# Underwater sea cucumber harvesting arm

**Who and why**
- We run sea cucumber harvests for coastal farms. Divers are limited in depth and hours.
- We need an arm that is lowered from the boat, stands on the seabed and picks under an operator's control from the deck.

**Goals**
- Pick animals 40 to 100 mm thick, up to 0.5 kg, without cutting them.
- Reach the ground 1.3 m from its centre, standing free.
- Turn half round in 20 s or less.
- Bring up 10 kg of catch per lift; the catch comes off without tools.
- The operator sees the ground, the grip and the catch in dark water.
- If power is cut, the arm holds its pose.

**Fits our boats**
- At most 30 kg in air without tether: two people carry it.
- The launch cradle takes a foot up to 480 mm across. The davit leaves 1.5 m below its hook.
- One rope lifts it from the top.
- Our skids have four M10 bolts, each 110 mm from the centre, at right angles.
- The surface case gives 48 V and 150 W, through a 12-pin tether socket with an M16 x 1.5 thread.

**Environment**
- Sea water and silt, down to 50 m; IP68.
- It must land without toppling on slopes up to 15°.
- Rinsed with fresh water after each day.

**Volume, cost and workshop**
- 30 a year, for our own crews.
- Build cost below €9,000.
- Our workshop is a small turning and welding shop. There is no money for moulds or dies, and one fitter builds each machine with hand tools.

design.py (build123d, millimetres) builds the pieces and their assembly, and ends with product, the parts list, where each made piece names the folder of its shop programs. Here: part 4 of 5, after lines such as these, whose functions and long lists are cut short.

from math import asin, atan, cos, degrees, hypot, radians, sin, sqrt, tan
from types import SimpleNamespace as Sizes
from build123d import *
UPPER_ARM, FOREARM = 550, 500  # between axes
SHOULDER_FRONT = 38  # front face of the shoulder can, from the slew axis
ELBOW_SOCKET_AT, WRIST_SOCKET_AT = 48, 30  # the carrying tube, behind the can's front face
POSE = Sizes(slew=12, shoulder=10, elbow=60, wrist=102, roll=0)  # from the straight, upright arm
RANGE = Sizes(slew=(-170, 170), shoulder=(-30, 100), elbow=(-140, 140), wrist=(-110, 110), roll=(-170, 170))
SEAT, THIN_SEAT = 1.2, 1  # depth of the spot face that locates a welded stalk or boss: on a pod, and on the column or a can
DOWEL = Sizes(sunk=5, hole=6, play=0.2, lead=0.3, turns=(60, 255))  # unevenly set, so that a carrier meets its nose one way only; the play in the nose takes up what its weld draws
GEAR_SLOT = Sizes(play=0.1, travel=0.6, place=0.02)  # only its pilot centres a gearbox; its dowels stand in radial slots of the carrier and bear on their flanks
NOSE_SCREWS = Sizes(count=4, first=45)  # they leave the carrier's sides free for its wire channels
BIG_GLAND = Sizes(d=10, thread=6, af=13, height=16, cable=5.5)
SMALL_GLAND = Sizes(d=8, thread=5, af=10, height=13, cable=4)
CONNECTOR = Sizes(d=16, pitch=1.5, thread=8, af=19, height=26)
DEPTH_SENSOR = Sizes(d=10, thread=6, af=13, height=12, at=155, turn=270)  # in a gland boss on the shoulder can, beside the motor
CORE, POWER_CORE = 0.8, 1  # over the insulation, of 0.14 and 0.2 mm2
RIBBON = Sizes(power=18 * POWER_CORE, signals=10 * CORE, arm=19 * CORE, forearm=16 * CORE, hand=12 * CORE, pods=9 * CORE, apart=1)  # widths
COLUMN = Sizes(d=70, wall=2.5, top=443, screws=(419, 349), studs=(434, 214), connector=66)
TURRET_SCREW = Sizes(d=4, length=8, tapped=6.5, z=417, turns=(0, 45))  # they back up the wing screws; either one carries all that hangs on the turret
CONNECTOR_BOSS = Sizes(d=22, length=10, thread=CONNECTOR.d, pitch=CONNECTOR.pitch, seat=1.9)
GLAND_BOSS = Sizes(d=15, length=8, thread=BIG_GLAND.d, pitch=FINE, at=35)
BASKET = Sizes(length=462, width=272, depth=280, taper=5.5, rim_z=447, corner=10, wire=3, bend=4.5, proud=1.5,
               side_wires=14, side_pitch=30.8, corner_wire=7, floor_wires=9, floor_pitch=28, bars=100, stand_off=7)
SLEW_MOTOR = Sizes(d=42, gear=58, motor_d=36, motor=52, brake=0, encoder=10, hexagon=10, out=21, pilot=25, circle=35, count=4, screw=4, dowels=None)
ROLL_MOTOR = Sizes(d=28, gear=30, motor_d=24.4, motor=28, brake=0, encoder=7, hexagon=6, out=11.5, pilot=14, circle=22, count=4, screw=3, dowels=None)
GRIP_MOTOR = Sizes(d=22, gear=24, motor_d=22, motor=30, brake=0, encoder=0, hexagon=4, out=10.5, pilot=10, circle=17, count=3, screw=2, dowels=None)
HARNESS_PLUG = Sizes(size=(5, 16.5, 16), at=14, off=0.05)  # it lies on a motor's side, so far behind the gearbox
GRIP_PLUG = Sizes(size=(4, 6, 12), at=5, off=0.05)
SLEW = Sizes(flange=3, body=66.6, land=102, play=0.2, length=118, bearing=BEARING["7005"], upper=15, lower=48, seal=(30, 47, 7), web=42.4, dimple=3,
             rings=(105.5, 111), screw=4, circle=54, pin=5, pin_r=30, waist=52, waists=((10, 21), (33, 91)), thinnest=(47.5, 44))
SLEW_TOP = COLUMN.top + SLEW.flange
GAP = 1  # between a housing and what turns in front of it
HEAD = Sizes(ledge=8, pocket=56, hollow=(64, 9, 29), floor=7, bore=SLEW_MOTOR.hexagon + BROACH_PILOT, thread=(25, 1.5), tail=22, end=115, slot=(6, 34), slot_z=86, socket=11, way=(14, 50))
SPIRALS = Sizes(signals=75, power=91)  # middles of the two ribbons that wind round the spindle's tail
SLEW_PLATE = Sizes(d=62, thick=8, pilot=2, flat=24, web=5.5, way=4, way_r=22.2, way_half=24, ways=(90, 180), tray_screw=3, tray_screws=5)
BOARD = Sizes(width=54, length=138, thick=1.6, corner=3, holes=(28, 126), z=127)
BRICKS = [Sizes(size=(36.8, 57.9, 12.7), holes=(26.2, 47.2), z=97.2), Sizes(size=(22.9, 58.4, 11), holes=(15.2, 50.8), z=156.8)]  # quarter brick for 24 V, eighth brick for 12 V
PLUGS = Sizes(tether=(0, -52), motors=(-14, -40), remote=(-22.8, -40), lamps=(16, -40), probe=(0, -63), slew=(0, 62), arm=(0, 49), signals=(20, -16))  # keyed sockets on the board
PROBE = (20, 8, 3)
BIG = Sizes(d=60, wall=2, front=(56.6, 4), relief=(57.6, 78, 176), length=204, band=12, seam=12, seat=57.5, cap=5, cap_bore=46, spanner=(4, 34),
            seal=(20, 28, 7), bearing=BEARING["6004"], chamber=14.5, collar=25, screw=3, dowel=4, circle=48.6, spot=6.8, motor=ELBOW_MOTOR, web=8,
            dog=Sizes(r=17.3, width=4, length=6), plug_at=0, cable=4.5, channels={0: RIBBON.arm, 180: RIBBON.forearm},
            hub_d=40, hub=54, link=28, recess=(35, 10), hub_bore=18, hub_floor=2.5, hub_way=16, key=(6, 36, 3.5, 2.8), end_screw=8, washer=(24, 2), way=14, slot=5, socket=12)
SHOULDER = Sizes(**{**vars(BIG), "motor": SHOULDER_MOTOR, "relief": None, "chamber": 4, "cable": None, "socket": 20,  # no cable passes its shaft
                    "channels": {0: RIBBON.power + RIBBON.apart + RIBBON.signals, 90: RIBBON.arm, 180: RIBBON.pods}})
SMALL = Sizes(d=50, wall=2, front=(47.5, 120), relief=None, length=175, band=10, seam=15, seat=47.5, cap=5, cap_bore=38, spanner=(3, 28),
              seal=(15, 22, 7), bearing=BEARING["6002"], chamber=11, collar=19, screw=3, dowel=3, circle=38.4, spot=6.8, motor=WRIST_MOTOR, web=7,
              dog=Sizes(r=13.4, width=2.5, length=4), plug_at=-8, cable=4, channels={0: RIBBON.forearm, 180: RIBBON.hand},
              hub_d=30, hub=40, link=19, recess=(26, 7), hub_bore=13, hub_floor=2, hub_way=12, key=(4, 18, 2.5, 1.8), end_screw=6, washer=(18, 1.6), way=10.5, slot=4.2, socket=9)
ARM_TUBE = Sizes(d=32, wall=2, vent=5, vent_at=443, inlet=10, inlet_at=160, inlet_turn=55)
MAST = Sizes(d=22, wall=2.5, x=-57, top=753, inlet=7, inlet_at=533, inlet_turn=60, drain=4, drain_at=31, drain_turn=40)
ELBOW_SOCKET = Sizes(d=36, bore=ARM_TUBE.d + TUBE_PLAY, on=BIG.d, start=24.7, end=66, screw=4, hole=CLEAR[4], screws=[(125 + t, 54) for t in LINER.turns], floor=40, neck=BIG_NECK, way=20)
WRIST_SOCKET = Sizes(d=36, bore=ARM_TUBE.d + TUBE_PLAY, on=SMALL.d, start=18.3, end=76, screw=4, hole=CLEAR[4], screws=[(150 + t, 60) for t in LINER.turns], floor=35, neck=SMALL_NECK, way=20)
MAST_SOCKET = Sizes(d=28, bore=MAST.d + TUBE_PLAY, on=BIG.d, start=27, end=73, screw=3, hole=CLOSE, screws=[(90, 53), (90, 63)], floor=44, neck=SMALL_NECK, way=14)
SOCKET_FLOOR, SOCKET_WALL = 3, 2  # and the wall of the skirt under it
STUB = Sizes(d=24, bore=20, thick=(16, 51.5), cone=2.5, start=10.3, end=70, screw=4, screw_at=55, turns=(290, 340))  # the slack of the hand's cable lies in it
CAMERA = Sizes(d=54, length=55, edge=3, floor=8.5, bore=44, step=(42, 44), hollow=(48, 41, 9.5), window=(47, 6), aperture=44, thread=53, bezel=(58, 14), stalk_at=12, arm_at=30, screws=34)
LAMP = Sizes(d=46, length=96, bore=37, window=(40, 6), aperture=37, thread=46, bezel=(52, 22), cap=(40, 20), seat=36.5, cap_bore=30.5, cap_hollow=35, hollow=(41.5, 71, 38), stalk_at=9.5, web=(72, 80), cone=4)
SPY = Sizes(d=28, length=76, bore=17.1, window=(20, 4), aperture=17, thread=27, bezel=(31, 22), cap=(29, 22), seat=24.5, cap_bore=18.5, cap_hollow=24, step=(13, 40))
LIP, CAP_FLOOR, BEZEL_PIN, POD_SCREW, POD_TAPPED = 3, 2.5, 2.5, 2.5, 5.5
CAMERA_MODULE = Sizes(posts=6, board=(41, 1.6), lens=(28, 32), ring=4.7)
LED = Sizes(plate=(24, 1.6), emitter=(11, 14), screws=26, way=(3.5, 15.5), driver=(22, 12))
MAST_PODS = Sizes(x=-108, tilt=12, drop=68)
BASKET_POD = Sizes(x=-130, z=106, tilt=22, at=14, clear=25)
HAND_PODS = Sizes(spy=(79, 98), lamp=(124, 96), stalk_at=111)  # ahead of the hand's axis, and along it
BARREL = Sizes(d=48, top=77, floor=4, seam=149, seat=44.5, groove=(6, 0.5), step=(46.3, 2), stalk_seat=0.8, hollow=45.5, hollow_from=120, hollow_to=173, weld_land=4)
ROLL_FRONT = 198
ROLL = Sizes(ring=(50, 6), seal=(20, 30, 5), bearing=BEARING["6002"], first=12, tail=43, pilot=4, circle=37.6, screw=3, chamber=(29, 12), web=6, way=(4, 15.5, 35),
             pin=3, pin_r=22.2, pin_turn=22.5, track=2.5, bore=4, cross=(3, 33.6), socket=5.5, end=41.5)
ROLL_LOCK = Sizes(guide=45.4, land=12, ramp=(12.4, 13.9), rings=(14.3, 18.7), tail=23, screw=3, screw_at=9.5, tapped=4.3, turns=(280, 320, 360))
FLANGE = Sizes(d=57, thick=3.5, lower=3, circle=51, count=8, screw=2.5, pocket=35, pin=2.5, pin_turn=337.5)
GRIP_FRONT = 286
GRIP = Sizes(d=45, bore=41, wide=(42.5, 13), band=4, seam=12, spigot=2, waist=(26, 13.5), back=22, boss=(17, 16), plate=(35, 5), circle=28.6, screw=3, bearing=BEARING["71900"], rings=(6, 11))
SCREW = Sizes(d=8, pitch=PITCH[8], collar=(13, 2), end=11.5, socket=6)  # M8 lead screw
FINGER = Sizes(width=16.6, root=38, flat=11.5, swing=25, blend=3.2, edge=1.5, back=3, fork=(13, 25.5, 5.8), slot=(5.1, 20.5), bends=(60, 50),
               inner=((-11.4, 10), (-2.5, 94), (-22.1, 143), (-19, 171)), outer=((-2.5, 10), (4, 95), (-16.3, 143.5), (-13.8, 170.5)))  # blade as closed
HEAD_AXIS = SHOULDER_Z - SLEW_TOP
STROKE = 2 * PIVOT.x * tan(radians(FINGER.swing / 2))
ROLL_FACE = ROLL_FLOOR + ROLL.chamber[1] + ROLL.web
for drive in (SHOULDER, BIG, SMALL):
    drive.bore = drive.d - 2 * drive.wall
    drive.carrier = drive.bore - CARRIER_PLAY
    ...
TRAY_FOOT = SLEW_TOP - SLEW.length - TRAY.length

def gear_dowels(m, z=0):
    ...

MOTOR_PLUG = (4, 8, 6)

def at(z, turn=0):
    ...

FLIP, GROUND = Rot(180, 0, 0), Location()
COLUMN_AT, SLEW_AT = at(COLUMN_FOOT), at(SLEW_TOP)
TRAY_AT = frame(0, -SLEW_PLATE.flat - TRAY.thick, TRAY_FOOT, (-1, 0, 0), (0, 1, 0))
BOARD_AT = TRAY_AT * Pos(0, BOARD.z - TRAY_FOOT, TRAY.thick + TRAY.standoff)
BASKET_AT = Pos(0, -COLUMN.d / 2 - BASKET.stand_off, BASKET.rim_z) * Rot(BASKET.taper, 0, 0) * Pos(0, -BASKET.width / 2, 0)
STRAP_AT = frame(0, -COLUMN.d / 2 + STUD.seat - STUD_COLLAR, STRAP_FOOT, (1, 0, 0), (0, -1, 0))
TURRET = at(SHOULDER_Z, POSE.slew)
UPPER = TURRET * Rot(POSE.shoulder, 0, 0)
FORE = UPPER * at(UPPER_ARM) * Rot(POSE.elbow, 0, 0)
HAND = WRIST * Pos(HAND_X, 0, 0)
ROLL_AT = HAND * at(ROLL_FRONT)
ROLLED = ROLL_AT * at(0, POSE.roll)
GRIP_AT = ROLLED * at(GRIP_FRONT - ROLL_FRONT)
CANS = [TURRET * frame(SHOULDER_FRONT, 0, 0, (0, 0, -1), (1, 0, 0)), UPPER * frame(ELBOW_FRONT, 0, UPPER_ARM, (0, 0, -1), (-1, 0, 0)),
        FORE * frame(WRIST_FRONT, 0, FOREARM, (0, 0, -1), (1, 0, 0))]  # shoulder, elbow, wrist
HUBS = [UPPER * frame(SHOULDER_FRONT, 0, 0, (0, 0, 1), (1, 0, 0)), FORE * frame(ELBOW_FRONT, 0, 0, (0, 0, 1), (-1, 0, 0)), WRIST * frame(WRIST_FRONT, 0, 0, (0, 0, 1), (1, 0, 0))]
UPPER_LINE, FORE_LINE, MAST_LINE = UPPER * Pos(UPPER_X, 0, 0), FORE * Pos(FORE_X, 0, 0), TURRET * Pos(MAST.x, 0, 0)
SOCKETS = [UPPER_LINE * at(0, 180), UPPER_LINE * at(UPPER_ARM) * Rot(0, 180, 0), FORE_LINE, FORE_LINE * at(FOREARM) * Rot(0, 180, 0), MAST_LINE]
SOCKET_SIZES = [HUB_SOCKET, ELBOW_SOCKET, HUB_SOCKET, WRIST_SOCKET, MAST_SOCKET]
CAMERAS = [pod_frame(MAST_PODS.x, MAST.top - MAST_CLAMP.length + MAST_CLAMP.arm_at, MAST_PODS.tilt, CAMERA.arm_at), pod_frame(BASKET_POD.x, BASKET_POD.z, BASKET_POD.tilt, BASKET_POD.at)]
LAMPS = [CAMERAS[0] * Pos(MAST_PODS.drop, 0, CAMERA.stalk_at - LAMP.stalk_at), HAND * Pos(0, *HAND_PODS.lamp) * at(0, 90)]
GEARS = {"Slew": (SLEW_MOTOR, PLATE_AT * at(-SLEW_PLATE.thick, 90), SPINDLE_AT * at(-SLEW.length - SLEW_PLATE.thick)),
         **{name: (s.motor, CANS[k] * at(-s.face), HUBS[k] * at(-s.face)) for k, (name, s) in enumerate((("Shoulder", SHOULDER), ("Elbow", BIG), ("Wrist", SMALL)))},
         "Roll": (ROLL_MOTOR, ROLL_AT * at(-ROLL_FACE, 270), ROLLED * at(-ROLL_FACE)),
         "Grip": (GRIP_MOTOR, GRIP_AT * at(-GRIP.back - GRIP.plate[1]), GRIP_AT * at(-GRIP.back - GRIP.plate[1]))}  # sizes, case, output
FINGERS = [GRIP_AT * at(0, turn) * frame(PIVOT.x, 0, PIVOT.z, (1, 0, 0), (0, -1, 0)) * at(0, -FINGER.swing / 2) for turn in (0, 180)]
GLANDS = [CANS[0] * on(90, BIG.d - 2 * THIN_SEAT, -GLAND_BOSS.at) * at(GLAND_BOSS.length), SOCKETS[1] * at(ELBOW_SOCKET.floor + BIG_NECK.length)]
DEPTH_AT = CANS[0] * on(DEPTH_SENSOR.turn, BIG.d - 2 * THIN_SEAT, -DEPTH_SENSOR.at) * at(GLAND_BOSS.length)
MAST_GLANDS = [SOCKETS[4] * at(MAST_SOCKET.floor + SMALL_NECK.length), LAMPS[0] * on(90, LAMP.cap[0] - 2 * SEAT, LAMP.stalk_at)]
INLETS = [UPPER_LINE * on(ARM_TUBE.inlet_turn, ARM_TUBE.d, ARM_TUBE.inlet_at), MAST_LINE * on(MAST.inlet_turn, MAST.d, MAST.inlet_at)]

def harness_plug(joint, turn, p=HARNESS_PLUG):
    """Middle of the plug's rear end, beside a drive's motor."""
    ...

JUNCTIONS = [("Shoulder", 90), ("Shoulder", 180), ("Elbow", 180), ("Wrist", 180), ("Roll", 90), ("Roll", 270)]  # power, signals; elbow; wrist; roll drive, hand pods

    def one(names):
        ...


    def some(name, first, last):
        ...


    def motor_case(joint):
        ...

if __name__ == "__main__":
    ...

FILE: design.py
    def drive_copies(joint, kind, k, s):
        """The copies of one pitch drive."""
        own, first = lambda part, count=1: some(f"{kind} {part}", k * count + 1, (k + 1) * count), kind if s.cable else joint
        return Sizes(joint=joint, s=s, can=[f"{joint} can-1"], hub=[f"{joint} hub-1"], nose=own("nose"), cap=own("cap"), rings=own("O-ring", 2), carrier=[f"{first} carrier-1"], screws=own("nose screw", NOSE_SCREWS.count),
                     bonded=own("screw seal", NOSE_SCREWS.count), seals=own("seal", 2), outer=own("bearing outer", 2), inner=own("bearing inner", 2), shaft=[f"{first} shaft-1"], key=own("key"), washer=own("washer"),
                     end=own("end screw"), gear_screws=own("gear screw", s.motor.count), case=motor_case(joint), out=[f"{joint} gear shaft-1"], resin=[f"{kind} wire seal-1"] if s.cable else [],
                     nose_dowels=own("nose dowel", len(DOWEL.turns)), gear_dowels=own("gear dowel", 2), plugs=plugs_of(joint))

    def plugs_of(joint):
        return [f"Harness plug-{k}" for k, (where, _) in enumerate(JUNCTIONS, 1) if where == joint]

    def fixed(d):
        return d.can + d.nose + d.cap + d.rings + d.carrier + d.screws + d.bonded + d.seals + d.outer + d.gear_screws + d.case + d.nose_dowels + d.gear_dowels + d.plugs

    def turning(d):
        return d.hub + d.inner + d.shaft + d.key + d.washer + d.end + d.out + d.resin

    def camera(k):
        return [f"Camera {part}-{k}" for part in ("board", "lens", "gasket", "window", "O-ring", "bezel")] + some("Camera screw", 2 * k - 1, 2 * k)

    def lamp(k):
        return [f"{part}-{k}" for part in ("Lamp cap O-ring", "Lamp body", "LED driver", "LED plate", "LED emitter", "Lamp gasket", "Lamp window", "Lamp O-ring", "Lamp bezel")] + some("LED screw", 2 * k - 1, 2 * k)

    shoulder, elbow, wrist = drives = [drive_copies("Shoulder", "Drive", 0, SHOULDER), drive_copies("Elbow", "Drive", 1, BIG), drive_copies("Wrist", "Wrist", 0, SMALL)]
    bodies = {
        "base": one("Column"),
        "turret": [*fixed(shoulder), *some("Slew bearing inner", 1, 2), *camera(1), *camera(2), *lamp(1), *some("Mast screw", 1, 2), *some("Mast gland", 1, 2), *some("Ribbon shelf", 1, 2), *some("Gland boss", 1, 2),
                   *one("Slew spindle, Spindle ribbon grip, Lock nut, Slew gear shaft, Mast socket, Mast neck, Depth sensor, Arm gland, Mast grommet, Mast, Mast plug, Mast pin, Lifting eye, Mast clamp, Clamp boss, Clamp screw, Pod arm, "
                        "Mast camera cup, Lamp stalk, Basket camera cup, Pod stalk, Lens ring, LED ring, Mast lamp cap")],
        "upper arm": [*turning(shoulder), *fixed(elbow), *one("Hub socket, Elbow socket, Upper arm, Arm grommet, Arm gland neck, Socket screw, Tube liner"), "Arm gland-2", *some("Tube screw", 1, 3)],
        "forearm": [*turning(elbow), *fixed(wrist), "Hub socket-2", *one("Wrist socket, Forearm, Forearm gland, Gland neck"), "Socket screw-2", "Tube liner-2", *some("Tube screw", 4, 6)],
        "hand": [*turning(wrist), *motor_case("Roll"), *lamp(2), "Hand gland-1", *some("Collar screw", 1, 4), *some("Roll O-ring", 1, 2), *some("Roll seal", 1, 2), *some("Roll bearing outer", 1, 2),
                 *some("Roll gear screw", 1, 4), *some("Roll carrier screw", 1, 3), *some("Roll lock screw", 1, 3), *some("Neck screw", 1, 2), *plugs_of("Roll"),
                 *one("Wrist stub, Hand collar, Roll cup, Roll housing, Roll nose, Roll carrier, Hand lamp cap, Hand stalk, Hand camera cap, Pod link, "
                      "Hand camera cap O-ring, Hand camera body, Hand camera, Hand camera gasket, Hand camera window, Hand camera O-ring, Hand camera bezel")],
        "gripper": [*motor_case("Grip"), *one("Roll spindle, Roll stop pin, Flange dowel, Circlip, Roll gear shaft, Grip barrel, Grip nose, Grip motor plate, Grip plug"), *some("Flange screw", 1, FLANGE.count),
                    *some("Grip plate screw", 1, 3), *some("Grip gear screw", 1, 3),
                    *[c for name in ("Roll bearing inner", "Grip O-ring", "Rod O-ring", "Thrust bearing outer", "Cheek", "Finger bush", "Pivot bolt", "Pivot nut") for c in some(name, 1, 2)]],
        "lead screw": [*one("Lead screw, Grip gear shaft"), *some("Thrust bearing inner", 1, 2)],
        "rod": one("Grip rod, Cross pin"),
        "right finger": ["Finger-1"],
        "left finger": ["Finger-2"],
    }

    # ---- Joins: TIG welds, but resistance welds at the basket's crossings; the beads are left off
    # The tubes are anodised all over and bonded at both ends with epoxy, which takes out the play and keeps the sea from between aluminium and stainless; warmed, it lets go.
    # Their screws go in wet with it, and are tightened once it has set. Other screws, the lifting eye and the lock nut go in with medium threadlocker; bezels and pod bodies with
    # jointing paste against sea water. Stop tracks, the column's O-ring seat and the room between each pair of lip seals are packed with grease.
    def join(how, copy, *others):
        return [[copy, other, how] for other in others]

    WALL_WIRES = 2 * (BASKET.side_wires + 2)
    uprights, floor = some("Side wire", 1, WALL_WIRES), some("Floor wire", 1, BASKET.floor_wires)
    guard_struts = some("Long strut", 1, 4) + some("Short strut", 1, 4)
    joins = [
        *join("weld", "Foot ring-1", "Long spoke-1", *some("Short spoke", 1, 2), *some("Foot brace", 1, 2)),
        *join("weld", "Long spoke-1", *some("Short spoke", 1, 2), "Base plate-1"),
        *join("weld", "Short spoke-1", *some("Foot brace", 1, 2), "Base plate-1"),
        *join("weld", "Short spoke-2", "Base plate-1"),
        *join("weld", "Column-1", *one("Column plug, Connector boss"), *some("Screw boss", 1, 2), *some("Basket stud", 1, 2)),
        *[j for hoop in one("Basket rim, Middle hoop, Low hoop") for j in join("weld", hoop, *uprights, *floor)],
        *[j for bar in some("Floor bar", 1, 2) for j in join("weld", bar, "Low hoop-1", *floor)],
        *join("weld", "Lid hoop-1", "Basket rim-1", *guard_struts),
        *join("weld", "Guard hoop-1", *guard_struts),
        *join("weld", "Basket strap-1", *one("Basket rim, Middle hoop, Low hoop")),
        *join("press", "Slew carrier-1", "Slew stop pin-1", "Clocking pin-1", *some("Slew seal", 1, 2), *some("Slew bearing outer", 1, 2)),
        *join("press", "Slew spindle-1", "Slew bearing inner-1", "Spindle ribbon grip-1"),
        *join("snap", "Slew spindle-1", *some("Ribbon shelf", 1, 2)),
        *join("press", "Slew motor plate-1", *some("Plate ribbon grip", 1, 2)),
        *join("glue", "Tray-1", "Leak probe-1"),
        *join("weld", "Shoulder can-1", *one("Slew spindle, Mast socket, Pod stalk"), *some("Gland boss", 1, 2)),
        *join("weld", "Elbow socket-1", *one("Elbow can, Arm gland neck")),
        *join("weld", "Wrist socket-1", *one("Wrist can, Gland neck")),
        *join("weld", "Mast socket-1", "Mast neck-1"),
        *[j for d in drives for j in join("weld", *d.can, *d.nose) + join("press", *d.nose, *d.seals) + join("press", *d.shaft, *d.inner)],
        *[j for d in drives for j in join("press", *d.carrier, *d.nose_dowels) + join("press", f"{d.joint} gearbox-1", *d.gear_dowels) + join("glue", *d.shaft, *d.resin)],
        *[[*d.hub, socket, "weld"] for d, socket in zip(drives, ("Hub socket-1", "Hub socket-2", "Wrist stub-1"))],
        *join("glue", "Upper arm-1", "Hub socket-1", "Elbow socket-1", "Tube liner-1"),
        *join("glue", "Forearm-1", "Hub socket-2", "Wrist socket-1", "Tube liner-2"),
        *join("glue", "Mast-1", *one("Mast plug, Mast socket, Mast neck")),
        *join("press", "Mast plug-1", "Mast pin-1"),
        *join("press", "Upper arm-1", "Arm grommet-1"),
        *join("press", "Mast-1", "Mast grommet-1"),
        *join("weld", "Mast clamp-1", *one("Clamp boss, Pod arm")),
        *join("weld", "Mast camera cup-1", *one("Pod arm, Lamp stalk")),
        *join("weld", "Mast lamp cap-1", "Lamp stalk-1"),
        *join("weld", "Basket camera cup-1", "Pod stalk-1"),
        *join("weld", "Roll cup-1", "Roll housing-1"),
        *join("weld", "Hand stalk-1", *one("Roll cup, Hand camera cap")),
        *join("weld", "Pod link-1", *one("Hand camera cap, Hand lamp cap")),
        *join("glue", "Mast lamp cap-1", "LED driver-1"), *join("glue", "Hand lamp cap-1", "LED driver-2"), *join("glue", "Hand camera body-1", "Hand camera-1"),  # with silicone
        *[[f"{joint} motor-1", f"Harness plug-{k}", "glue"] for k, (joint, _) in enumerate(JUNCTIONS, 1)],  # with a dab of silicone once they are joined, so that no plug chafes its wires
        *join("glue", "Grip motor-1", "Grip plug-1"),
        *[[f"LED plate-{k}", f"LED emitter-{k}", "glue"] for k in (1, 2)],  # the module is sold as one part, its emitter cast on its board
        *join("press", "Roll nose-1", *some("Roll seal", 1, 2)), *join("press", "Roll spindle-1", *one("Roll stop pin, Flange dowel")),
        *join("weld", "Grip nose-1", "Grip barrel-1", *some("Cheek", 1, 2)),
        *join("press", "Grip nose-1", *some("Thrust bearing outer", 1, 2)),
        *join("press", "Lead screw-1", *some("Thrust bearing inner", 1, 2)),
        *join("press", "Grip rod-1", "Cross pin-1"),
    ]

    # ---- Joints
    def point(place, *xyz):
        return [round(v, 4) for v in (place * Pos(*xyz)).position]

    def way(place, *xyz):
        return [round(v, 6) for v in ((place * Pos(*xyz)).position - place.position).normalized()]

    def hinge(name, parent, child, place, axis, limits, pose=0):
        return {"name": name, "type": "hinge", "on": parent, "moves": child, "at": point(place, 0, 0, 0), "axis": way(place, *axis), "range": [v - pose for v in limits]}

    X, Y, Z, BACK = (1, 0, 0), (0, 1, 0), (0, 0, 1), (0, 0, -1)
    GRIP_TURN = 360 * STROKE / SCREW.pitch
    joints = [
        hinge("slew", "base", "turret", SLEW_AT, Z, RANGE.slew, POSE.slew),
        hinge("shoulder", "turret", "upper arm", HUBS[0], Z, RANGE.shoulder, POSE.shoulder),
        hinge("elbow", "upper arm", "forearm", HUBS[1], BACK, RANGE.elbow, POSE.elbow),
        hinge("wrist", "forearm", "hand", HUBS[2], Z, RANGE.wrist, POSE.wrist),
        hinge("roll", "hand", "gripper", ROLL_AT, Z, RANGE.roll, POSE.roll),
        hinge("grip", "gripper", "lead screw", GRIP_AT, Z, (0, GRIP_TURN)),
        {"name": "rod", "type": "slide", "on": "gripper", "moves": "rod", "at": point(GRIP_AT, 0, 0, 0), "axis": way(GRIP_AT, *Z), "range": [-STROKE, 0]},
        hinge("right finger", "gripper", "right finger", FINGERS[0], Z, (0, FINGER.swing)),
        hinge("left finger", "gripper", "left finger", FINGERS[1], Z, (0, FINGER.swing)),
    ]

    def driven(joint, rated, peak, speed):
        return {"joint": joint.lower(), "by": one(f"{joint} gearbox, {joint} gear shaft"), "rated": rated, "peak": peak, "speed": speed, "brake": bool(GEARS[joint][0].brake)}

    # ---- Order of assembly
    def put(copies, place=None, side_from=Z, travel=40):
        copies = [copies] if isinstance(copies, str) else copies
        return {"put": copies, "from": way(place, *side_from), "travel": travel} if place is not None else {"put": copies}

    def steer(copy, place, *moves):
        return {"put": [copy], "path": [list((place * Pos(*move)).position - place.position) for move in moves]}

    def group(name, steps, *coming):
        return [{"group": name, "steps": steps}, put("@" + name, *coming)]

    def sprung(copies):
        """O-rings and the like are stretched over or folded into their grooves."""
        return {"put": copies, "in_place": "opened"}

    def gear_unit(joint, place):
        return put(motor_case(joint) + one(f"{joint} gear shaft"), place, BACK, 40)

    def fill_can(d, can, hub):
        """The ribbons that come into the can are taped along its wall and out at the rear, and the wired cartridge slides in with its channels over them.
        Seals, screws and key follow from the front. Gearbox and carrier are each screwed down turned against their dowels, the way that the load does.
        The plugs are joined outside, their service loops are wound round the motor, and they are tucked in beside it; then the cap."""
        shaft = [put(d.shaft), *[{"put": [resin], "in_place": "poured"} for resin in d.resin], put([d.inner[0], d.outer[0]], can, Z, 80), put([d.inner[1], d.outer[1]], can, BACK, 20)]
        motor = [put(d.case + d.out), put(d.gear_dowels, can, Z, 10)]  # the gearbox stands on its rear rim while its dowels are pressed in
        cartridge = [put(d.carrier), put(d.nose_dowels, can, Z, 10), *group(d.joint + " gear motor", motor, can, BACK, 40), put(d.gear_screws, can, Z, 60), *group(d.joint + " shaft", shaft, can, Z, 50)]
        return [*group(d.joint + " cartridge", cartridge, can, BACK, d.s.length + d.s.hub), *[put(seal, can, Z, 65) for seal in d.seals], put(d.bonded, can, Z, 10),
                put(d.screws, can, Z, 30), put(d.key, hub, (-1, 0, 0), 10), put(d.plugs, can, BACK, 70), *group(d.joint + " cap", [put(d.cap), sprung(d.rings)], can, BACK, 30)]

    def radial(name, first, place, turns):
        return [put(f"{name}-{k}", place * at(0, turn), X, 12) for k, turn in enumerate(turns, first)]

    def socket_screws(name, first, k):
        return [put(f"{name}-{n}", SOCKETS[k] * at(0, turn), X, 12) for n, (turn, _) in enumerate(SOCKET_SIZES[k].screws, first)]

    def socket_with_neck(k, socket, neck):
        return group(socket, [put(socket + "-1"), put(neck, SOCKETS[k], Z, 55)], SOCKETS[k], Z, 15)

    def key_on(d, hub, name, steps):
        return [*group(name, steps, hub, Z, d.s.hub + d.s.dog.length), put(d.washer, hub, Z, 15), put(d.end, hub, Z, 25)]

    def close_front(kind, k, pod):
        return [put(f"{kind} gasket-{k}", pod, Z, 12), put(f"{kind} window-{k}", pod, Z, 12), sprung([f"{kind} O-ring-{k}"]), put(f"{kind} bezel-{k}", pod, Z, 25)]

    def fill_camera(k):
        pod = CAMERAS[k - 1]
        return [put([f"Camera board-{k}", f"Camera lens-{k}"], pod, Z, 55), put(some("Camera screw", 2 * k - 1, 2 * k), pod, Z, 55), put("Lens ring-1" if k == 1 else "LED ring-1", pod, Z, 15), *close_front("Camera", k, pod)]

    def fill_lamp(k):
        """The body is screwed on over the driver's free leads, which are then soldered to the LED from the front."""
        pod = LAMPS[k - 1]
        return [put(f"LED driver-{k}", pod, Z, 35), sprung([f"Lamp cap O-ring-{k}"]), put(f"Lamp body-{k}", pod, Z, 20), put([f"LED plate-{k}", f"LED emitter-{k}"], pod, Z, 20),
                put(some("LED screw", 2 * k - 1, 2 * k), pod, Z, 25), *close_front("Lamp", k, pod)]

    column = [put("Column-1"), put("Column plug-1", GROUND, BACK, 15), put(some("Screw boss", 1, 2), GROUND, (-1, 0, 0), 10), put(some("Basket stud", 1, 2), GROUND, (0, -1, 0), 10),
              put("Connector boss-1", GROUND, Y, 10), put("Tether connector-1", GROUND, Y, 15)]
    basket = [put("Basket rim-1"), put(floor, BASKET_AT, Z, 300), put(one("Middle hoop, Low hoop"), BASKET_AT, BACK, 160), put(uprights, BASKET_AT, Z, 300), put(some("Floor bar", 1, 2), BASKET_AT, Y, 240),
              put("Basket strap-1", STRAP_AT, Z, 30), put("Lid hoop-1", BASKET_AT, Z, 20), put(guard_struts, BASKET_AT, Z, 20), put("Guard hoop-1", BASKET_AT, Z, 20)]
    slew_carrier = [put("Slew carrier-1"), put(one("Slew bearing inner, Slew bearing outer"), GROUND, Z, 35), *[put(seal, GROUND, Z, 20) for seal in some("Slew seal", 1, 2)],
                    put("Slew stop pin-1", GROUND, Z, 15), put("Clocking pin-1", GROUND, Y, 12), sprung(some("Column O-ring", 1, 2))]
    slew_motor = [put("Slew motor plate-1"), put(some("Plate ribbon grip", 1, 2), GROUND, Z, 15), gear_unit("Slew", GROUND), put(some("Slew gear screw", 1, SLEW_MOTOR.count), GROUND, Z, 20)]
    tray = [put("Tray-1"), put(one("Motor converter, Lamp converter, Leak probe") + some("Standoff", 1, 4), TRAY_AT, Z, 20), put(some("Tray screw", 3, 10), TRAY_AT, BACK, 12),
            put("Control board-1", TRAY_AT, Z, 20), put(some("Board screw", 1, 4), TRAY_AT, Z, 12)]
    turret = [put(shoulder.can), put(shoulder.nose, CANS[0], Z, 10), put("Slew spindle-1", GROUND, BACK, 30), *socket_with_neck(4, "Mast socket", "Mast neck-1"), put("Pod stalk-1", GROUND, Z, 15),
              put("Gland boss-1", CANS[0], Y, 10), put("Gland boss-2", CANS[0], (0, -1, 0), 10), put("Basket camera cup-1", GROUND, Z, 15), put("Arm gland-1", CANS[0], Y, 12),
              put("Depth sensor-1", CANS[0], (0, -1, 0), 12), put("Mast gland-1", GROUND, Z, 12), *fill_camera(2),
              *group("slew carrier", slew_carrier, GROUND, BACK, 125), put(["Slew bearing inner-2", "Slew bearing outer-2"], GROUND, BACK, 75), put("Lock nut-1", GROUND, BACK, 60),
              sprung(["Spindle ribbon grip-1"]), *[put(shelf, GROUND, BACK, 45) for shelf in some("Ribbon shelf", 1, 2)],  # each shelf follows its spiral, from below
              *group("slew motor", slew_motor, GROUND, BACK, 25), put(some("Slew plate screw", 1, 4), GROUND, BACK, 20), *group("tray", tray, GROUND, BACK, 140), put(some("Tray screw", 1, 2), TRAY_AT, BACK, 12),
              *fill_can(shoulder, CANS[0], HUBS[0])]
    elbow_can = [put(elbow.can), put(elbow.nose, CANS[1], Z, 10), *socket_with_neck(1, "Elbow socket", "Arm gland neck-1"), put("Arm gland-2", SOCKETS[1], Z, 12)]
    wrist_can = [put(wrist.can), put(wrist.nose, CANS[2], Z, 10), *socket_with_neck(3, "Wrist socket", "Gland neck-1"), put("Forearm gland-1", SOCKETS[3], Z, 12)]
    upper_arm = [put(shoulder.hub), put("Hub socket-1", UPPER, Z, 20), put("Upper arm-1", UPPER, Z, 40), *socket_screws("Socket screw", 1, 0), put("Tube liner-1", UPPER, Z, 25),
                 put("Arm grommet-1", INLETS[0], Z, 8)]
    forearm = [put(elbow.hub), put("Hub socket-2", FORE, Z, 20), put("Forearm-1", FORE, Z, 40), *socket_screws("Socket screw", 2, 2), put("Tube liner-2", FORE, Z, 35)]
    neck = [put(wrist.hub), put("Wrist stub-1", HAND, Z, 15), put("Hand collar-1", HAND, Z, 30)]
    roll_nose = [put("Roll nose-1"), *[put(seal, HAND, Z, 15) for seal in some("Roll seal", 1, 2)], sprung(some("Roll O-ring", 1, 2))]
    roll_motor = [put("Roll carrier-1"), gear_unit("Roll", HAND), put(some("Roll gear screw", 1, ROLL_MOTOR.count), HAND, Z, 25)]
    roll_drive = [put("Roll spindle-1"), put(one("Roll stop pin, Flange dowel"), HAND, Z, 20), *group("roll nose", roll_nose, HAND, BACK, 50),
                  *[put([f"Roll bearing inner-{k}", f"Roll bearing outer-{k}"], HAND, BACK, 40) for k in (1, 2)], sprung(["Circlip-1"]), sprung(some("Grip O-ring", 1, 2)),
                  *group("roll motor", roll_motor, HAND, BACK, 20), put(some("Roll carrier screw", 1, 3), HAND, BACK, 90), *[put(plug, HAND, (s, 0, 0), 15) for plug, s in zip(plugs_of("Roll"), (1, -1))]]
    hand = [put("Roll cup-1"), put("Roll housing-1", HAND, Z, 10), *[put(copy, HAND, Y, 10) for copy in one("Hand stalk, Hand camera cap, Pod link, Hand lamp cap")], put("Hand gland-1", HAND, BACK, 10),
            sprung(one("Hand camera cap O-ring")), put("Hand camera body-1", HAND, Z, 20), put("Hand camera-1", HAND, Z, 45), *close_front("Hand camera", 1, HAND), *fill_lamp(2)]
    lead_screw = [put("Lead screw-1"), put(one("Thrust bearing inner, Thrust bearing outer"), HAND, BACK, 10), put(["Thrust bearing inner-2", "Thrust bearing outer-2"], HAND, Z, 30)]
    grip_motor = [put("Grip motor plate-1"), gear_unit("Grip", HAND), put(some("Grip gear screw", 1, GRIP_MOTOR.count), HAND, Z, 12)]
    gripper = [put("Grip nose-1"), put("Cheek-1", GRIP_AT, (0, -1, 0), 10), put("Cheek-2", GRIP_AT, Y, 10), put("Grip barrel-1", HAND, BACK, 20), sprung(some("Rod O-ring", 1, 2)),
               *group("lead screw", lead_screw, HAND, BACK, 100), *group("grip motor", grip_motor, HAND, BACK, 75), put(some("Grip plate screw", 1, 3), HAND, BACK, 75),
               put("Grip plug-1", HAND, BACK, 35),
               *group("rod", [put("Grip rod-1"), put("Cross pin-1", GRIP_AT, Y, 20)], HAND, Z, 55)]
    fingers = [*[step for k in (1, 2) for step in group(f"finger {k}", [put(f"Finger-{k}"), put(f"Finger bush-{k}", GRIP_AT, Y, 20)], FINGERS[k - 1], X, 50)],
               put(some("Pivot bolt", 1, 2), GRIP_AT, (0, -1, 0), 45), put(some("Pivot nut", 1, 2), GRIP_AT, Y, 22)]
    mast = [put("Mast-1"), put("Mast plug-1", GROUND, Z, 35), put("Mast pin-1", TURRET, Y, 25), put("Mast grommet-1", INLETS[1], Z, 8)]
    mast_pods = [put("Mast clamp-1"), put("Clamp boss-1", TURRET, X, 10), *[put(copy, TURRET, (-1, 0, 0), 10) for copy in one("Pod arm, Mast camera cup")],
                 *[put(copy, CAMERAS[0], X, 10) for copy in one("Lamp stalk, Mast lamp cap")], put("Mast gland-2", LAMPS[0], Y, 10), *fill_camera(1), *fill_lamp(1)]

    order = [
        put("Foot ring-1"), put("Long spoke-1", GROUND, Z, 30), put(some("Short spoke", 1, 2), GROUND, Z, 30), put(some("Foot brace", 1, 2), GROUND, Z, 30), put("Base plate-1", GROUND, Z, 10),
        put(some("Levelling screw", 1, 4), GROUND, Z, 35), *group("column", column, GROUND, Z, 15), put(some("Column screw", 1, 4), GROUND, BACK, 45),
        *group("turret", turret, GROUND, Z, 410), put(some("Wing screw", 1, 2), GROUND, (-1, 0, 0), 20), *radial("Turret screw", 1, GROUND, TURRET_SCREW.turns),
        *key_on(shoulder, HUBS[0], "upper arm", upper_arm), *group("elbow can", elbow_can, UPPER, Z, 50), *socket_screws("Tube screw", 1, 1), *fill_can(elbow, CANS[1], HUBS[1]),
        *key_on(elbow, HUBS[1], "forearm", forearm), *group("wrist can", wrist_can, FORE, Z, 60), *socket_screws("Tube screw", 4, 3), *fill_can(wrist, CANS[2], HUBS[2]),
        *key_on(wrist, HUBS[2], "neck", neck), *group("hand", hand, HAND, Z, 50), *radial("Neck screw", 1, HAND, STUB.turns), *radial("Collar screw", 1, HAND, range(0, 360, 90)),
        *group("roll drive", roll_drive, HAND, Z, 115), *radial("Roll lock screw", 1, HAND, ROLL_LOCK.turns),
        *group("gripper", gripper, HAND, Z, 15), put(some("Flange screw", 1, FLANGE.count), HAND, Z, 140), *fingers,
        *group("mast", mast, GROUND, Z, 60), *socket_screws("Mast screw", 1, 4), *group("mast pods", mast_pods, GROUND, Z, 120), put("Clamp screw-1", TURRET, X, 15),
        put("Lifting eye-1", GROUND, Z, 20),
        *group("basket", basket, STRAP_AT, Z, 40), *[steer(nut, STRAP_AT, (0, 0, 100), (0, 320, 0)) for nut in some("Wing nut", 1, 2)],
    ]

    # A cable or ribbon of several cores is one round strand here, a ribbon as thick as it lies and along its middle; its folds and the plugs on the board are left off
    # Behind each gearbox the ribbons are parted into loose cores, and every lead has a service loop that brings its plug 25 mm or more out of the housing
    def knot(body, place, xyz, heading):
        return [body, point(place, *xyz), way(place, *heading)]

    def run(body, place, d, *corners):
        """Straight lengths from corner to corner, joined by bends of the least radius."""
        corners = [Vector(c) for c in corners]
        knots = [(corners[0], corners[1] - corners[0])]
        for before, here, after in zip(corners, corners[1:], corners[2:]):
            a, b = (here - before).normalized(), (after - here).normalized()
            half = radians(a.get_angle(b)) / 2
            reach = d * max(BEND * tan(half), 1)
            knots += [(here - a * reach, a), (here + (b - a).normalized() * reach * tan(half / 2), a + b), (here + b * reach, b)]
        knots.append((corners[-1], corners[-1] - corners[-2]))
        return [knot(body, place, p, heading) for k, (p, heading) in enumerate(knots) if k == 0 or (p - knots[k - 1][0]).length > d / 2]

    def polar(r, turn, z):
        return Vector(r, 0, z).rotate(Axis.Z, turn)

    def wrap(body, place, radii, turns, heights):
        """Round Z from one radius, angle and height to another."""
        steps, sweep = int(abs(turns[1] - turns[0]) / 50) + 1, turns[1] - turns[0]
        stations = [[a + (b - a) * k / steps for a, b in (radii, turns, heights)] for k in range(steps + 1)]
        return [knot(body, place, polar(r, turn, z), Vector(radii[1] - radii[0], radians(sweep) * r, heights[1] - heights[0]).rotate(Axis.Z, turn)) for r, turn, z in stations]

    def spiral(body, place, d, radii, turns, z):
        """A ribbon wound like a clock spring, from the chamber's wall to the shaft and into it. It turns with the joint by winding up or down, and never buckles."""
        (wall, outer, inner), bend = radii, BEND * d
        last = turns[1] - degrees(asin(bend / (inner - bend)))
        inward = [last + (turns[1] + 90 - last) * k / 3 for k in (1, 2, 3)]
        return (wrap(body, place, (wall, outer), (turns[0], turns[0] + 90), (z, z))[:-1] + wrap(body, place, (outer, inner), (turns[0] + 90, last), (z, z))
                + [knot(body, place, polar(inner - bend, last, z) + polar(bend, a, 0), polar(1, a + 90, 0)) for a in inward])

    def at_wall(s, turn, z):
        return polar(s.bore / 2 - ON_WALL, turn, z)

    def plug_end(joint, turn, front=False):
        """In the frame of the drive's can."""
        can = {"Shoulder": CANS[0], "Elbow": CANS[1], "Wrist": CANS[2], "Roll": HAND}[joint]
        return (can.inverse() * harness_plug(joint, turn) * at(HARNESS_PLUG.size[2] * front)).position

    def to_plug(d, turn, z, plug_turn):
        """Corners from a place on a can's wall, back past the gearbox, round the motor's tail and into the rear of a harness plug."""
        s, end = d.s, plug_end(d.joint, plug_turn % 360)
        tail, steps = 3 - s.face - s.motor.gear - s.motor.motor, round(abs(plug_turn - turn) / 45)
        return [at_wall(s, turn, z), *[at_wall(s, turn + (plug_turn - turn) * k / steps, tail) for k in range(steps)], Vector(end.X, end.Y, tail), end]

    def from_plug(d, turn, wall_turn, z, lane=0):
        """Corners from the front of a harness plug, three quarters of a turn or more round the motor, and on along the can's wall."""
        start, r = plug_end(d.joint, turn, True), d.s.motor.motor_d / 2 + 3 + lane
        last = turn + 270 + (wall_turn - turn - 270) % 360
        steps = round((last - turn) / 45)
        return [start, start + (0, 0, 4), *[polar(r, turn + (last - turn) * k / steps, start.Z + 4 + 5 * k / steps) for k in range(1, steps)],
                at_wall(d.s, last, start.Z + 9), at_wall(d.s, last, z)]

    def through_shaft(k, d, case, link, radii, pose):
        """From the plug through the carrier's window, three times round the shaft, and along its bore to the resin."""
        s, bend, z = d.s, BEND * CORE, -d.s.middle
        window = polar(sqrt(radii[0] ** 2 + 2 * radii[0] * bend), 180, z)
        return wire(CORE, run(case, CANS[k], CORE, *from_plug(d, 180, 180, z), window), spiral(case, CANS[k], CORE, radii, (180 + degrees(asin(bend / (radii[0] + bend))), 3 * 360 + pose), z),
                    run(link, HUBS[k], CORE, (bend, 0, z), (0, 0, z), (0, 0, s.plug_at))[1:])

    def out_of_shaft(k, s, link, length):
        return run(link, HUBS[k], s.cable, (0, 0, s.plug_at), (0, 0, s.link - 1), (length, 0, s.link - 1))

    def hand_slack():
        """The cable bows round the stub's wall, 6 mm longer than its way. Pulled straight, it lets the hand hang so low that the gland's
        dome nut lies bare under the raised collar, for an open spanner. Then the hand is pushed home, and the collar is lowered and screwed on."""
        return run("hand", HAND, SMALL.cable, (-1, 0, BEND * SMALL.cable), (-1, 0, 18.5), polar(11, -80, 30.5), polar(10.5, 10, 45.5), (0, 0, 58.5), HAND_IN)[1:]

    def loom(name, d, turn, z, aside, plug_turn):
        """From the board past the slew motor, three times round the spindle's tail, up its bore and along the shoulder can's wall."""
        r, x, rise = SLEW_PLATE.way_r, HEAD_AXIS - z, PLATE_Z + SLEW.length + z
        after = turn + degrees(asin(BEND * d / r))
        return wire(d, run("base", GROUND, d, plug(name), plug(name, 22), polar(27, (turn + 90) / 2, PLATE_Z - 122), polar(27, turn, PLATE_Z - 60), polar(r, turn, PLATE_Z - 12), polar(r, turn, rise),
                           polar(r, after, rise))[:-2],
                    spiral("base", SLEW_AT, d, (r, r - 1, HEAD.tail / 2 + 1.2), (after, 3 * 360 + 90 + POSE.slew), z),
                    run("turret", CANS[0], d, (x, BEND * d, -SHOULDER_FRONT), (x, 0, -SHOULDER_FRONT), (x - 12, aside / 8, -SHOULDER_FRONT), (HEAD_AXIS, aside / 8, -SHOULDER_FRONT),
                        polar(BIG.d / 2 + 6, aside, -SHOULDER_FRONT), *to_plug(shoulder, aside, -SHOULDER_FRONT, plug_turn))[1:])

    def slack(r):
        """A hairpin up the column's wall, so that the turret lifts right out before it is unplugged."""
        return [polar(r, turn, z) for turn, z in ((70, 90), (70, 290), (30, 290), (30, 130))]

    def wire(d, *runs, finish="black rubber"):
        return {"d": d, "finish": finish, "through": [k for part in runs for k in part]}

    def lead(body, place, d, *corners):
        return wire(d, run(body, place, d, *corners))

    def plug(name, high=0, aside=0):
        x, y = getattr(PLUGS, name)
        return (BOARD_AT * Pos(x + aside, y, BOARD.thick + high)).position

    def motor_socket(m, z=0):
        """The mouth of a gear motor's socket, for a motor whose face lies at z."""
        return Vector(m.motor_d / 2 + 2, 0, z - m.gear - m.motor + 2 * MOTOR_PLUG[2])

    def tail_leads(joint, body):
        m, case, _ = GEARS[joint]
        units = [(side, -m.gear - m.motor - start - length / 2) for side, start, length in ((-2, 0, m.brake), (2, m.brake, m.encoder)) if length]
        return [lead(body, case, 0.8, motor_socket(m) + (0, y, 0), (m.motor_d / 2 + 2, y, z), (m.motor_d / 2 - 1.1, y, z)) for y, z in units]

    def motor_leads(d, k, body, turn, asides):
        """From a plug, the long way round the motor to its socket: the motor's two cores with those of its brake, or those of its encoder."""
        z, socket = plug_end(d.joint, turn, True).Z, motor_socket(d.s.motor, -d.s.face)
        return [lead(body, CANS[k], CORE, polar(r, turn, z), *[polar(r, a, z + 11) for a in range(turn, 361, 30)], (r, 0, socket.Z)) for r in [socket.X + aside for aside in asides]]

    def can_lead(d, k, body, socket, z):
        """From a socket's gland neck to the plug."""
        return lead(body, CANS[k], CORE, (socket.floor - SOCKET_FLOOR, 0, z), *to_plug(d, 0, z, 180))

    def lamp_leads(body, pod):
        r = LED.way[1] - 1
        return [lead(body, pod, CORE, (8, y, DRIVER_TOP), (8, y, DRIVER_TOP + 8), (r, y, DRIVER_TOP + 25), (r, y, LAMP.web[1] + 6), (r - 5.5, 5.5 * y, LAMP.web[1] + 6), (r - 5.5, 5.5 * y, LAMP.web[1] + LED.plate[1]))
                for y in PAIR]

    def roll_lead(aside):
        start, socket = plug_end("Roll", 90, True), motor_socket(ROLL_MOTOR, ROLL_FRONT - ROLL_FACE)
        z = start.Z + 8 + aside
        return lead("hand", HAND, CORE, start + (0, aside - 4, 0), (start.X, aside - 4, z), polar(17, -50, z), (aside, -socket.X, z), (aside, -socket.X, socket.Z))

    def grip_lead(aside):
        """Past the roll motor, three times round the roll spindle, along its bore, and in a hairpin beside the grip motor to its plug."""
        z, top, loop = aside - ROLL.cross[1], GAP + FLANGE.thick + 1.2, 15.5 + aside
        start, r, end = plug_end("Roll", 90, True) + (0, aside, 0), ROLL.way[1], grip_plug(0) + (0, aside, 0)
        return wire(CORE, run("hand", HAND, CORE, start, (r, aside, ROLL_FRONT - ROLL_FACE), (r, aside, ROLL_FRONT - ROLL_FACE + 5), (r - 1.5, aside, ROLL_FRONT + z - 3)),
                    spiral("hand", ROLL_AT, CORE, (r - 1.5, 12.8, 9.2), (15, 3 * 360 + 90), z),
                    run("gripper", ROLLED, CORE, (0, 4, z), (aside, 0, z), (aside, 0, top), polar(loop, 80, top), polar(loop, 80, GRIP_LOOP), polar(loop, 125, GRIP_LOOP),
                        polar(loop, 125, end.Z - 7), end - (0, 0, 7), end))

    def grip_plug(z):
        return (ROLLED.inverse() * harness_plug("Grip", 180, GRIP_PLUG) * at(z)).position

    def grip_pigtail(aside):
        """It is plugged into the motor before that goes into the barrel."""
        start, socket = grip_plug(GRIP_PLUG.size[2]), motor_socket(GRIP_MOTOR, GRIP_FRONT - ROLL_FRONT - GRIP.back - GRIP.plate[1])
        r = socket.X + aside
        return lead("gripper", ROLLED, CORE, polar(r, 180, start.Z), *[polar(r, turn, GRIP_LOOP) for turn in range(180, 361, 45)], (r, 0, socket.Z))

    def hand_lead(turns, plug_turn):
        """From the hand's gland, a hairpin of slack lets a plug be joined outside the roll housing."""
        end = plug_end("Roll", plug_turn)
        return lead("hand", HAND, CORE, HAND_IN, polar(20, turns[0], SPLIT), *[polar(20, turn, HAND_LOOP) for turn in turns], polar(20, turns[-1], CUP_IN + 3), end + (0, 0, -6), end)

    def pod_lead(lane, *corners):
        """From the pods' plug, in a double hairpin beside the roll motor, and out through the stalk."""
        start, r, low = plug_end("Roll", 270, True) + (0, lane, 0), 17.5 + lane, CUP_IN + 9
        hairpins = [polar(r, turn, z) for turn, z in ((142, start.Z + 12), (142, low), (115, low), (115, HAND_LOOP), (90, HAND_LOOP))]
        return lead("hand", HAND, CORE, start, start + (0, 0, 12), *hairpins, (lane, r, HAND_PODS.stalk_at), *corners)

    def forearm_slack():
        """So much is drawn out of the tube to tighten the wrist's gland."""
        return [k for radii, turns, heights in (((0, 10), (0, 120), (70, 115)), ((10, 10), (120, 1080), (115, 345)), ((10, 0), (1080, 1200), (345, 390))) for k in wrap("forearm", FORE_LINE, radii, turns, heights)[1:-1]]

    BEND, ON_WALL, PAIR, FLAT, YELLOW = 3.3, 0.65, (-0.5, 0.5), 1.2, "#d9b60f rubber"
    TETHER_IN = Vector(0, COLUMN.d / 2 - CONNECTOR_BOSS.seat + CONNECTOR_BOSS.length - CONNECTOR.thread, COLUMN.connector)
    BRICK_Y, PLATE_Z, SPY_Y, LAMP_Y = 7 - SLEW_PLATE.flat, SLEW_TOP - SLEW.length, HAND_PODS.spy[0], HAND_PODS.lamp[0]
    CUP_IN, DRIVER_R, DRIVER_TOP = BARREL.top + BARREL.floor, LED.driver[0] / 2, CAP_FLOOR + LED.driver[1]
    MAST_Z, POD_Z, LINK_Z = MAST.x - SHOULDER_FRONT, BASKET_POD.x - SHOULDER_FRONT, HAND_PODS.lamp[1] + LAMP.stalk_at
    SPLIT = CUP_IN + 3.2  # the hand's cable loses its sheath here, clear of the gland
    HAND_IN, HAND_LOOP, GRIP_LOOP = (0, 0, SPLIT), 142, 53  # where the hairpins turn, along the hand and from the roll drive's face
    POWER_TURN, SIGNAL_TURN = degrees((RIBBON.signals + RIBBON.apart) / BIG.bore), -degrees((RIBBON.power + RIBBON.apart) / BIG.bore)  # side by side in the shoulder carrier's channel
    LAMP_IN = Vector(0, LAMP.cap[0] / 2 - SEAT - SMALL_GLAND.thread, LAMP.stalk_at)

    #   24 V, 6.3 A, from the motor converter: six H-bridges, and by a 1 A fuse three brakes (0.2 A each), each with a low-side switch.
    #     The bridges are limited to 0.8, 1.6, 1.5, 0.5, 0.35 and 0.4 A from slew to grip, which give the peak torques; three run at a time at most, on 3.1 A together.
    #   12 V, 4.2 A, from the lamp converter, in three fused branches, each on its own core and contact; a lamp also has its own return core, and a switch in it:
    #     mast pods and hand pods, 1.5 A each (lamp 0.9 A, camera 0.1 A); sensors, 0.5 A (five encoders of 0.03 A, depth sensor, basket camera and its LED ring of 0.17 A).
    #     So no 2 A contact of a harness plug carries over 1 A for long, and a flooded mast or hand pod leaves the encoders and the other two cameras on. A flooded basket pod takes the encoders and the depth sensor with it.
    #   5 V, 0.5 A, for the controller and, by a 0.1 A fuse, the stop loop, from either rail by a diode each; 3.3 V from it for the tilt sensor.
    # Stop: a loop of two tether cores through the latching button in the surface case feeds the stop relay on the board. One of its contacts ties the motor converter's
    #   remote pin to the 48 V minus, by the remote lead; the other holds the relay in. With the loop open, 24 V is off and the three brakes close.
    #   The relay stays out when the loop closes again: only a new start command pulses it in. The controller reads the loop and the 24 V, clears bridges and brake gates
    #   when either falls, and drops the relay itself on a leak or a lost link. Controller, encoders, tilt sensor, leak alarm, lamps and cameras stay on.
    # The five encoders are absolute, so no axis is homed, and share one RS-485 pair with the depth sensor. The grip's bridge reports its current: the controller stops it on the catch or on the heels.
    # Slew motor and encoder: bridge 1, by the slew lead.
    # Power ribbon, 18 cores to the first shoulder plug: five motor pairs, the brakes' 24 V and three returns, feed and lamp return of mast pods and of hand pods.
    # Signal ribbon, 10 cores to the second: three video pairs, the RS-485 pair, the sensors' 12 V and ground.
    # Shoulder motor and brake: bridge 2 and brake switch 1, from the first plug; its encoder, the depth sensor, and the basket camera with its LED ring: from the second. Mast cable: 2 cores from the first, 3 from the second.
    # Elbow motor, brake and encoder: bridge 3 and brake switch 2, on by the yellow arm cable (19 cores: 13 from the first plug, 6 from the second).
    # Wrist motor, brake and encoder: bridge 4 and brake switch 3, on through the elbow's shaft (16 cores).
    # Roll motor and encoder, grip motor: bridges 5 and 6, on through the wrist's shaft (12 cores: to the roll drive's plug and the hand pods' plug) and the roll spindle's bore (2).
    # Cameras: one video pair each, across the board to the tether. Leak probe: an input of the controller. Commands: RS-485 on one tether pair.
    # Between lying tight on the shaft and on the wall, the spirals give 1.3 turns at the slew, 1.1 at the elbow, 0.95 at the wrist and 1.3 at the roll; the ranges ask 0.95, 0.8, 0.6 and 0.95.
    cables = [
        lead("base", GROUND, 2.4, TETHER_IN + (2, 0, 2), TETHER_IN + (2, -9, 2), *slack(29), (4, 16, 105), plug("tether", 20), plug("tether")),
        lead("base", GROUND, 2, TETHER_IN + (2, 0, -2), TETHER_IN + (2, -12, -2), *slack(25.5), (8, 18, 112), (8, 18, 52), (0, BRICK_Y, 52), (0, BRICK_Y, BRICKS[0].z - BRICKS[0].size[1] / 2)),
        lead("base", GROUND, 1.6, (16, BRICK_Y, BRICKS[0].z + BRICKS[0].size[1] / 2), (16, BRICK_Y, 136), (22, BRICK_Y, 146), (22, BRICK_Y, BRICKS[1].z), (BRICKS[1].size[0] / 2, BRICK_Y, BRICKS[1].z)),
        lead("base", GROUND, 2, (BRICKS[0].size[0] / 2, -13, 118), (30, -9, 118), (30, 6, 108), plug("motors", 20), plug("motors")),
        lead("base", GROUND, FLAT, (BRICKS[0].size[0] / 2, -13, 74), (30, -9, 74), (30, 6, 74), plug("remote", 14), plug("remote")),  # remote pin and input minus
        lead("base", GROUND, 1.6, (-BRICKS[1].size[0] / 2, -15, 145), (-30, -9, 140), (-30, 6, 115), plug("lamps", 20), plug("lamps")),
        lead("base", GROUND, FLAT, (5, PROBE[2] - SLEW_PLATE.flat, TRAY_FOOT + 6), (5, 10, TRAY_FOOT + 6), plug("probe", 12), plug("probe")),
        *[lead("base", GROUND, FLAT, plug("slew", 0, x), plug("slew", 22.4, x), (GEARS["Slew"][1] * Pos(motor_socket(SLEW_MOTOR) + (0, x, 0))).position) for x in (-1.25, 1.25)],
        *tail_leads("Slew", "base"),
        loom("arm", POWER_CORE, 90, -SPIRALS.power, POWER_TURN, -270),
        loom("signals", CORE, 180, -SPIRALS.signals, SIGNAL_TURN, -180),
        *motor_leads(shoulder, 0, "turret", 90, PAIR),
        *motor_leads(shoulder, 0, "turret", 180, [0]),
        *tail_leads("Shoulder", "turret"),
        # The mast's cable and the arm's each take their power cores from the first plug and their signal cores from the second
        *[lead("turret", CANS[0], CORE, *from_plug(shoulder, turn, 180 + 4 * x, MAST_Z, lane), polar(MAST_SOCKET.floor - SOCKET_FLOOR, 180, MAST_Z)) for turn, x, lane in zip((90, 180), PAIR, (1, 2))],
        *[lead("turret", CANS[0], CORE, *from_plug(shoulder, turn, 90 + 4 * x, -GLAND_BOSS.at, lane), (CANS[0].inverse() * GLANDS[0] * at(-BIG_GLAND.thread)).position)
          for turn, x, lane in zip((90, 180), PAIR, (3, 4))],
        lead("turret", CANS[0], CORE, *from_plug(shoulder, 180, 180, POD_Z), polar(BASKET_POD.z - 18, 180, POD_Z),
             (CANS[0].inverse() * CAMERAS[1] * Pos(17, 0, CAMERA.floor + CAMERA_MODULE.posts + CAMERA_MODULE.board[1])).position),
        lead("turret", CAMERAS[1], CORE, (17, 3, CAMERA.floor + CAMERA_MODULE.posts + CAMERA_MODULE.board[1]), (17, 3, CAMERA.step[1])),  # on to the LED ring
        lead("turret", CANS[0], CORE, *from_plug(shoulder, 180, DEPTH_SENSOR.turn, -DEPTH_SENSOR.at, 1), (CANS[0].inverse() * DEPTH_AT * at(-DEPTH_SENSOR.thread)).position),
        wire(SMALL_GLAND.cable, run("turret", MAST_LINE, SMALL_GLAND.cable, (0, 0, MAST_SOCKET.floor - SOCKET_FLOOR), (0, 0, MAST.inlet_at - 80), polar(-5.5, MAST.inlet_turn, MAST.inlet_at - 30),
                                    polar(-5.5, MAST.inlet_turn, MAST.inlet_at), polar(26, MAST.inlet_turn, MAST.inlet_at), (-3, 27, MAST.inlet_at + 40), (-9, 40, MAST.inlet_at + 88),
                                    *[(MAST_LINE.inverse() * MAST_GLANDS[1] * at(z)).position for z in (SMALL_GLAND.height + 15, -SMALL_GLAND.thread)]), finish=YELLOW),
        *[lead("turret", LAMPS[0], CORE, LAMP_IN, (x, DRIVER_R, LAMP.stalk_at)) for x in PAIR],
        lead("turret", LAMPS[0], CORE, LAMP_IN, *[polar(13, turn, LAMP.stalk_at) for turn in (120, 150, 180)], (14 - MAST_PODS.drop, 0, LAMP.stalk_at), (10 - MAST_PODS.drop, 0, LAMP.stalk_at + 2.5)),
        *lamp_leads("turret", LAMPS[0]),
        # The arm cable winds on to the shoulder's hub as the arm goes forward, and draws on a loop behind the can
        wire(BIG_GLAND.cable, run("turret", GLANDS[0], BIG_GLAND.cable, (0, 0, -BIG_GLAND.thread), (0, 0, BIG_GLAND.height)),
             [knot("turret", TURRET, (3, 74, -5), (0, 1, -0.45)), knot("turret", TURRET, (24, 95, -13), (1, 0, 0)), knot("turret", TURRET, (45, 74, -3), (0, -1, 0.55)), knot("turret", TURRET, (43.5, 6, 31), (0, -1, 0.4)),
              knot("upper arm", UPPER, (55, -21, 53), (0.7, -0.45, 0.9)), knot("upper arm", UPPER, (74, -20, 81), (0.5, 0.35, 1)), knot("upper arm", UPPER, (87, 2, 107), (0.25, 1, 1))],
             run("upper arm", UPPER_LINE, BIG_GLAND.cable, polar(36.5, ARM_TUBE.inlet_turn, ARM_TUBE.inlet_at - 19), polar(36.5, ARM_TUBE.inlet_turn, ARM_TUBE.inlet_at), polar(-8, ARM_TUBE.inlet_turn, ARM_TUBE.inlet_at),
                 polar(-8, ARM_TUBE.inlet_turn, ARM_TUBE.inlet_at + 60), (0, 0, UPPER_ARM - 140), (0, 0, UPPER_ARM - ELBOW_SOCKET.floor + SOCKET_FLOOR)), finish=YELLOW),
        can_lead(elbow, 1, "upper arm", ELBOW_SOCKET, -ELBOW_SOCKET_AT),
        *motor_leads(elbow, 1, "upper arm", 180, PAIR),
        *tail_leads("Elbow", "upper arm"),
        through_shaft(1, elbow, "upper arm", "forearm", (20.5, 20, 14), 180 - POSE.elbow),
        wire(BIG.cable, out_of_shaft(1, BIG, "forearm", BIG.hub_d), forearm_slack(), run("forearm", FORE_LINE, BIG.cable, (0, 0, 408), (0, 0, FOREARM - WRIST_SOCKET.floor + SOCKET_FLOOR))),
        can_lead(wrist, 2, "forearm", WRIST_SOCKET, -WRIST_SOCKET_AT),
        *motor_leads(wrist, 2, "forearm", 180, PAIR),
        *tail_leads("Wrist", "forearm"),
        through_shaft(2, wrist, "forearm", "hand", (15.5, 12.7, 10.1), 180 + POSE.wrist),
        wire(SMALL.cable, out_of_shaft(2, SMALL, "hand", BEND * SMALL.cable), hand_slack()),
        hand_lead((135, 90, 45), 90),
        hand_lead((290, 255, 220), 270),
        *[roll_lead(aside) for aside in PAIR],
        *tail_leads("Roll", "hand"),
        pod_lead(0, (0, SPY_Y, HAND_PODS.stalk_at), (0, SPY_Y, HAND_PODS.spy[1] + SPY.step[1])),
        *[pod_lead(2 * x, *[(2 * x, y, z) for y, z in ((SPY_Y - 5, HAND_PODS.stalk_at), (SPY_Y + 5, LINK_Z), (LAMP_Y - DRIVER_R, LINK_Z))]) for x in PAIR],
        *lamp_leads("hand", LAMPS[1]),
        *[grip_lead(aside) for aside in PAIR],
        *[grip_pigtail(aside) for aside in PAIR],
    ]

    def slot_flanks(s):
        """The flanks of a carrier's dowel slots are placed from the axis of its bores, and masked for anodising."""
        m = s.motor
        flanks = [[p.X, hand * (m.dowels[0] + GEAR_SLOT.play) / 2, p.Z] for p in gear_dowels(m, DOWEL.hole / 2 - s.face) for hand in (-1, 1)]
        return {"features": [{"at": flank, "place": GEAR_SLOT.place} for flank in flanks]}
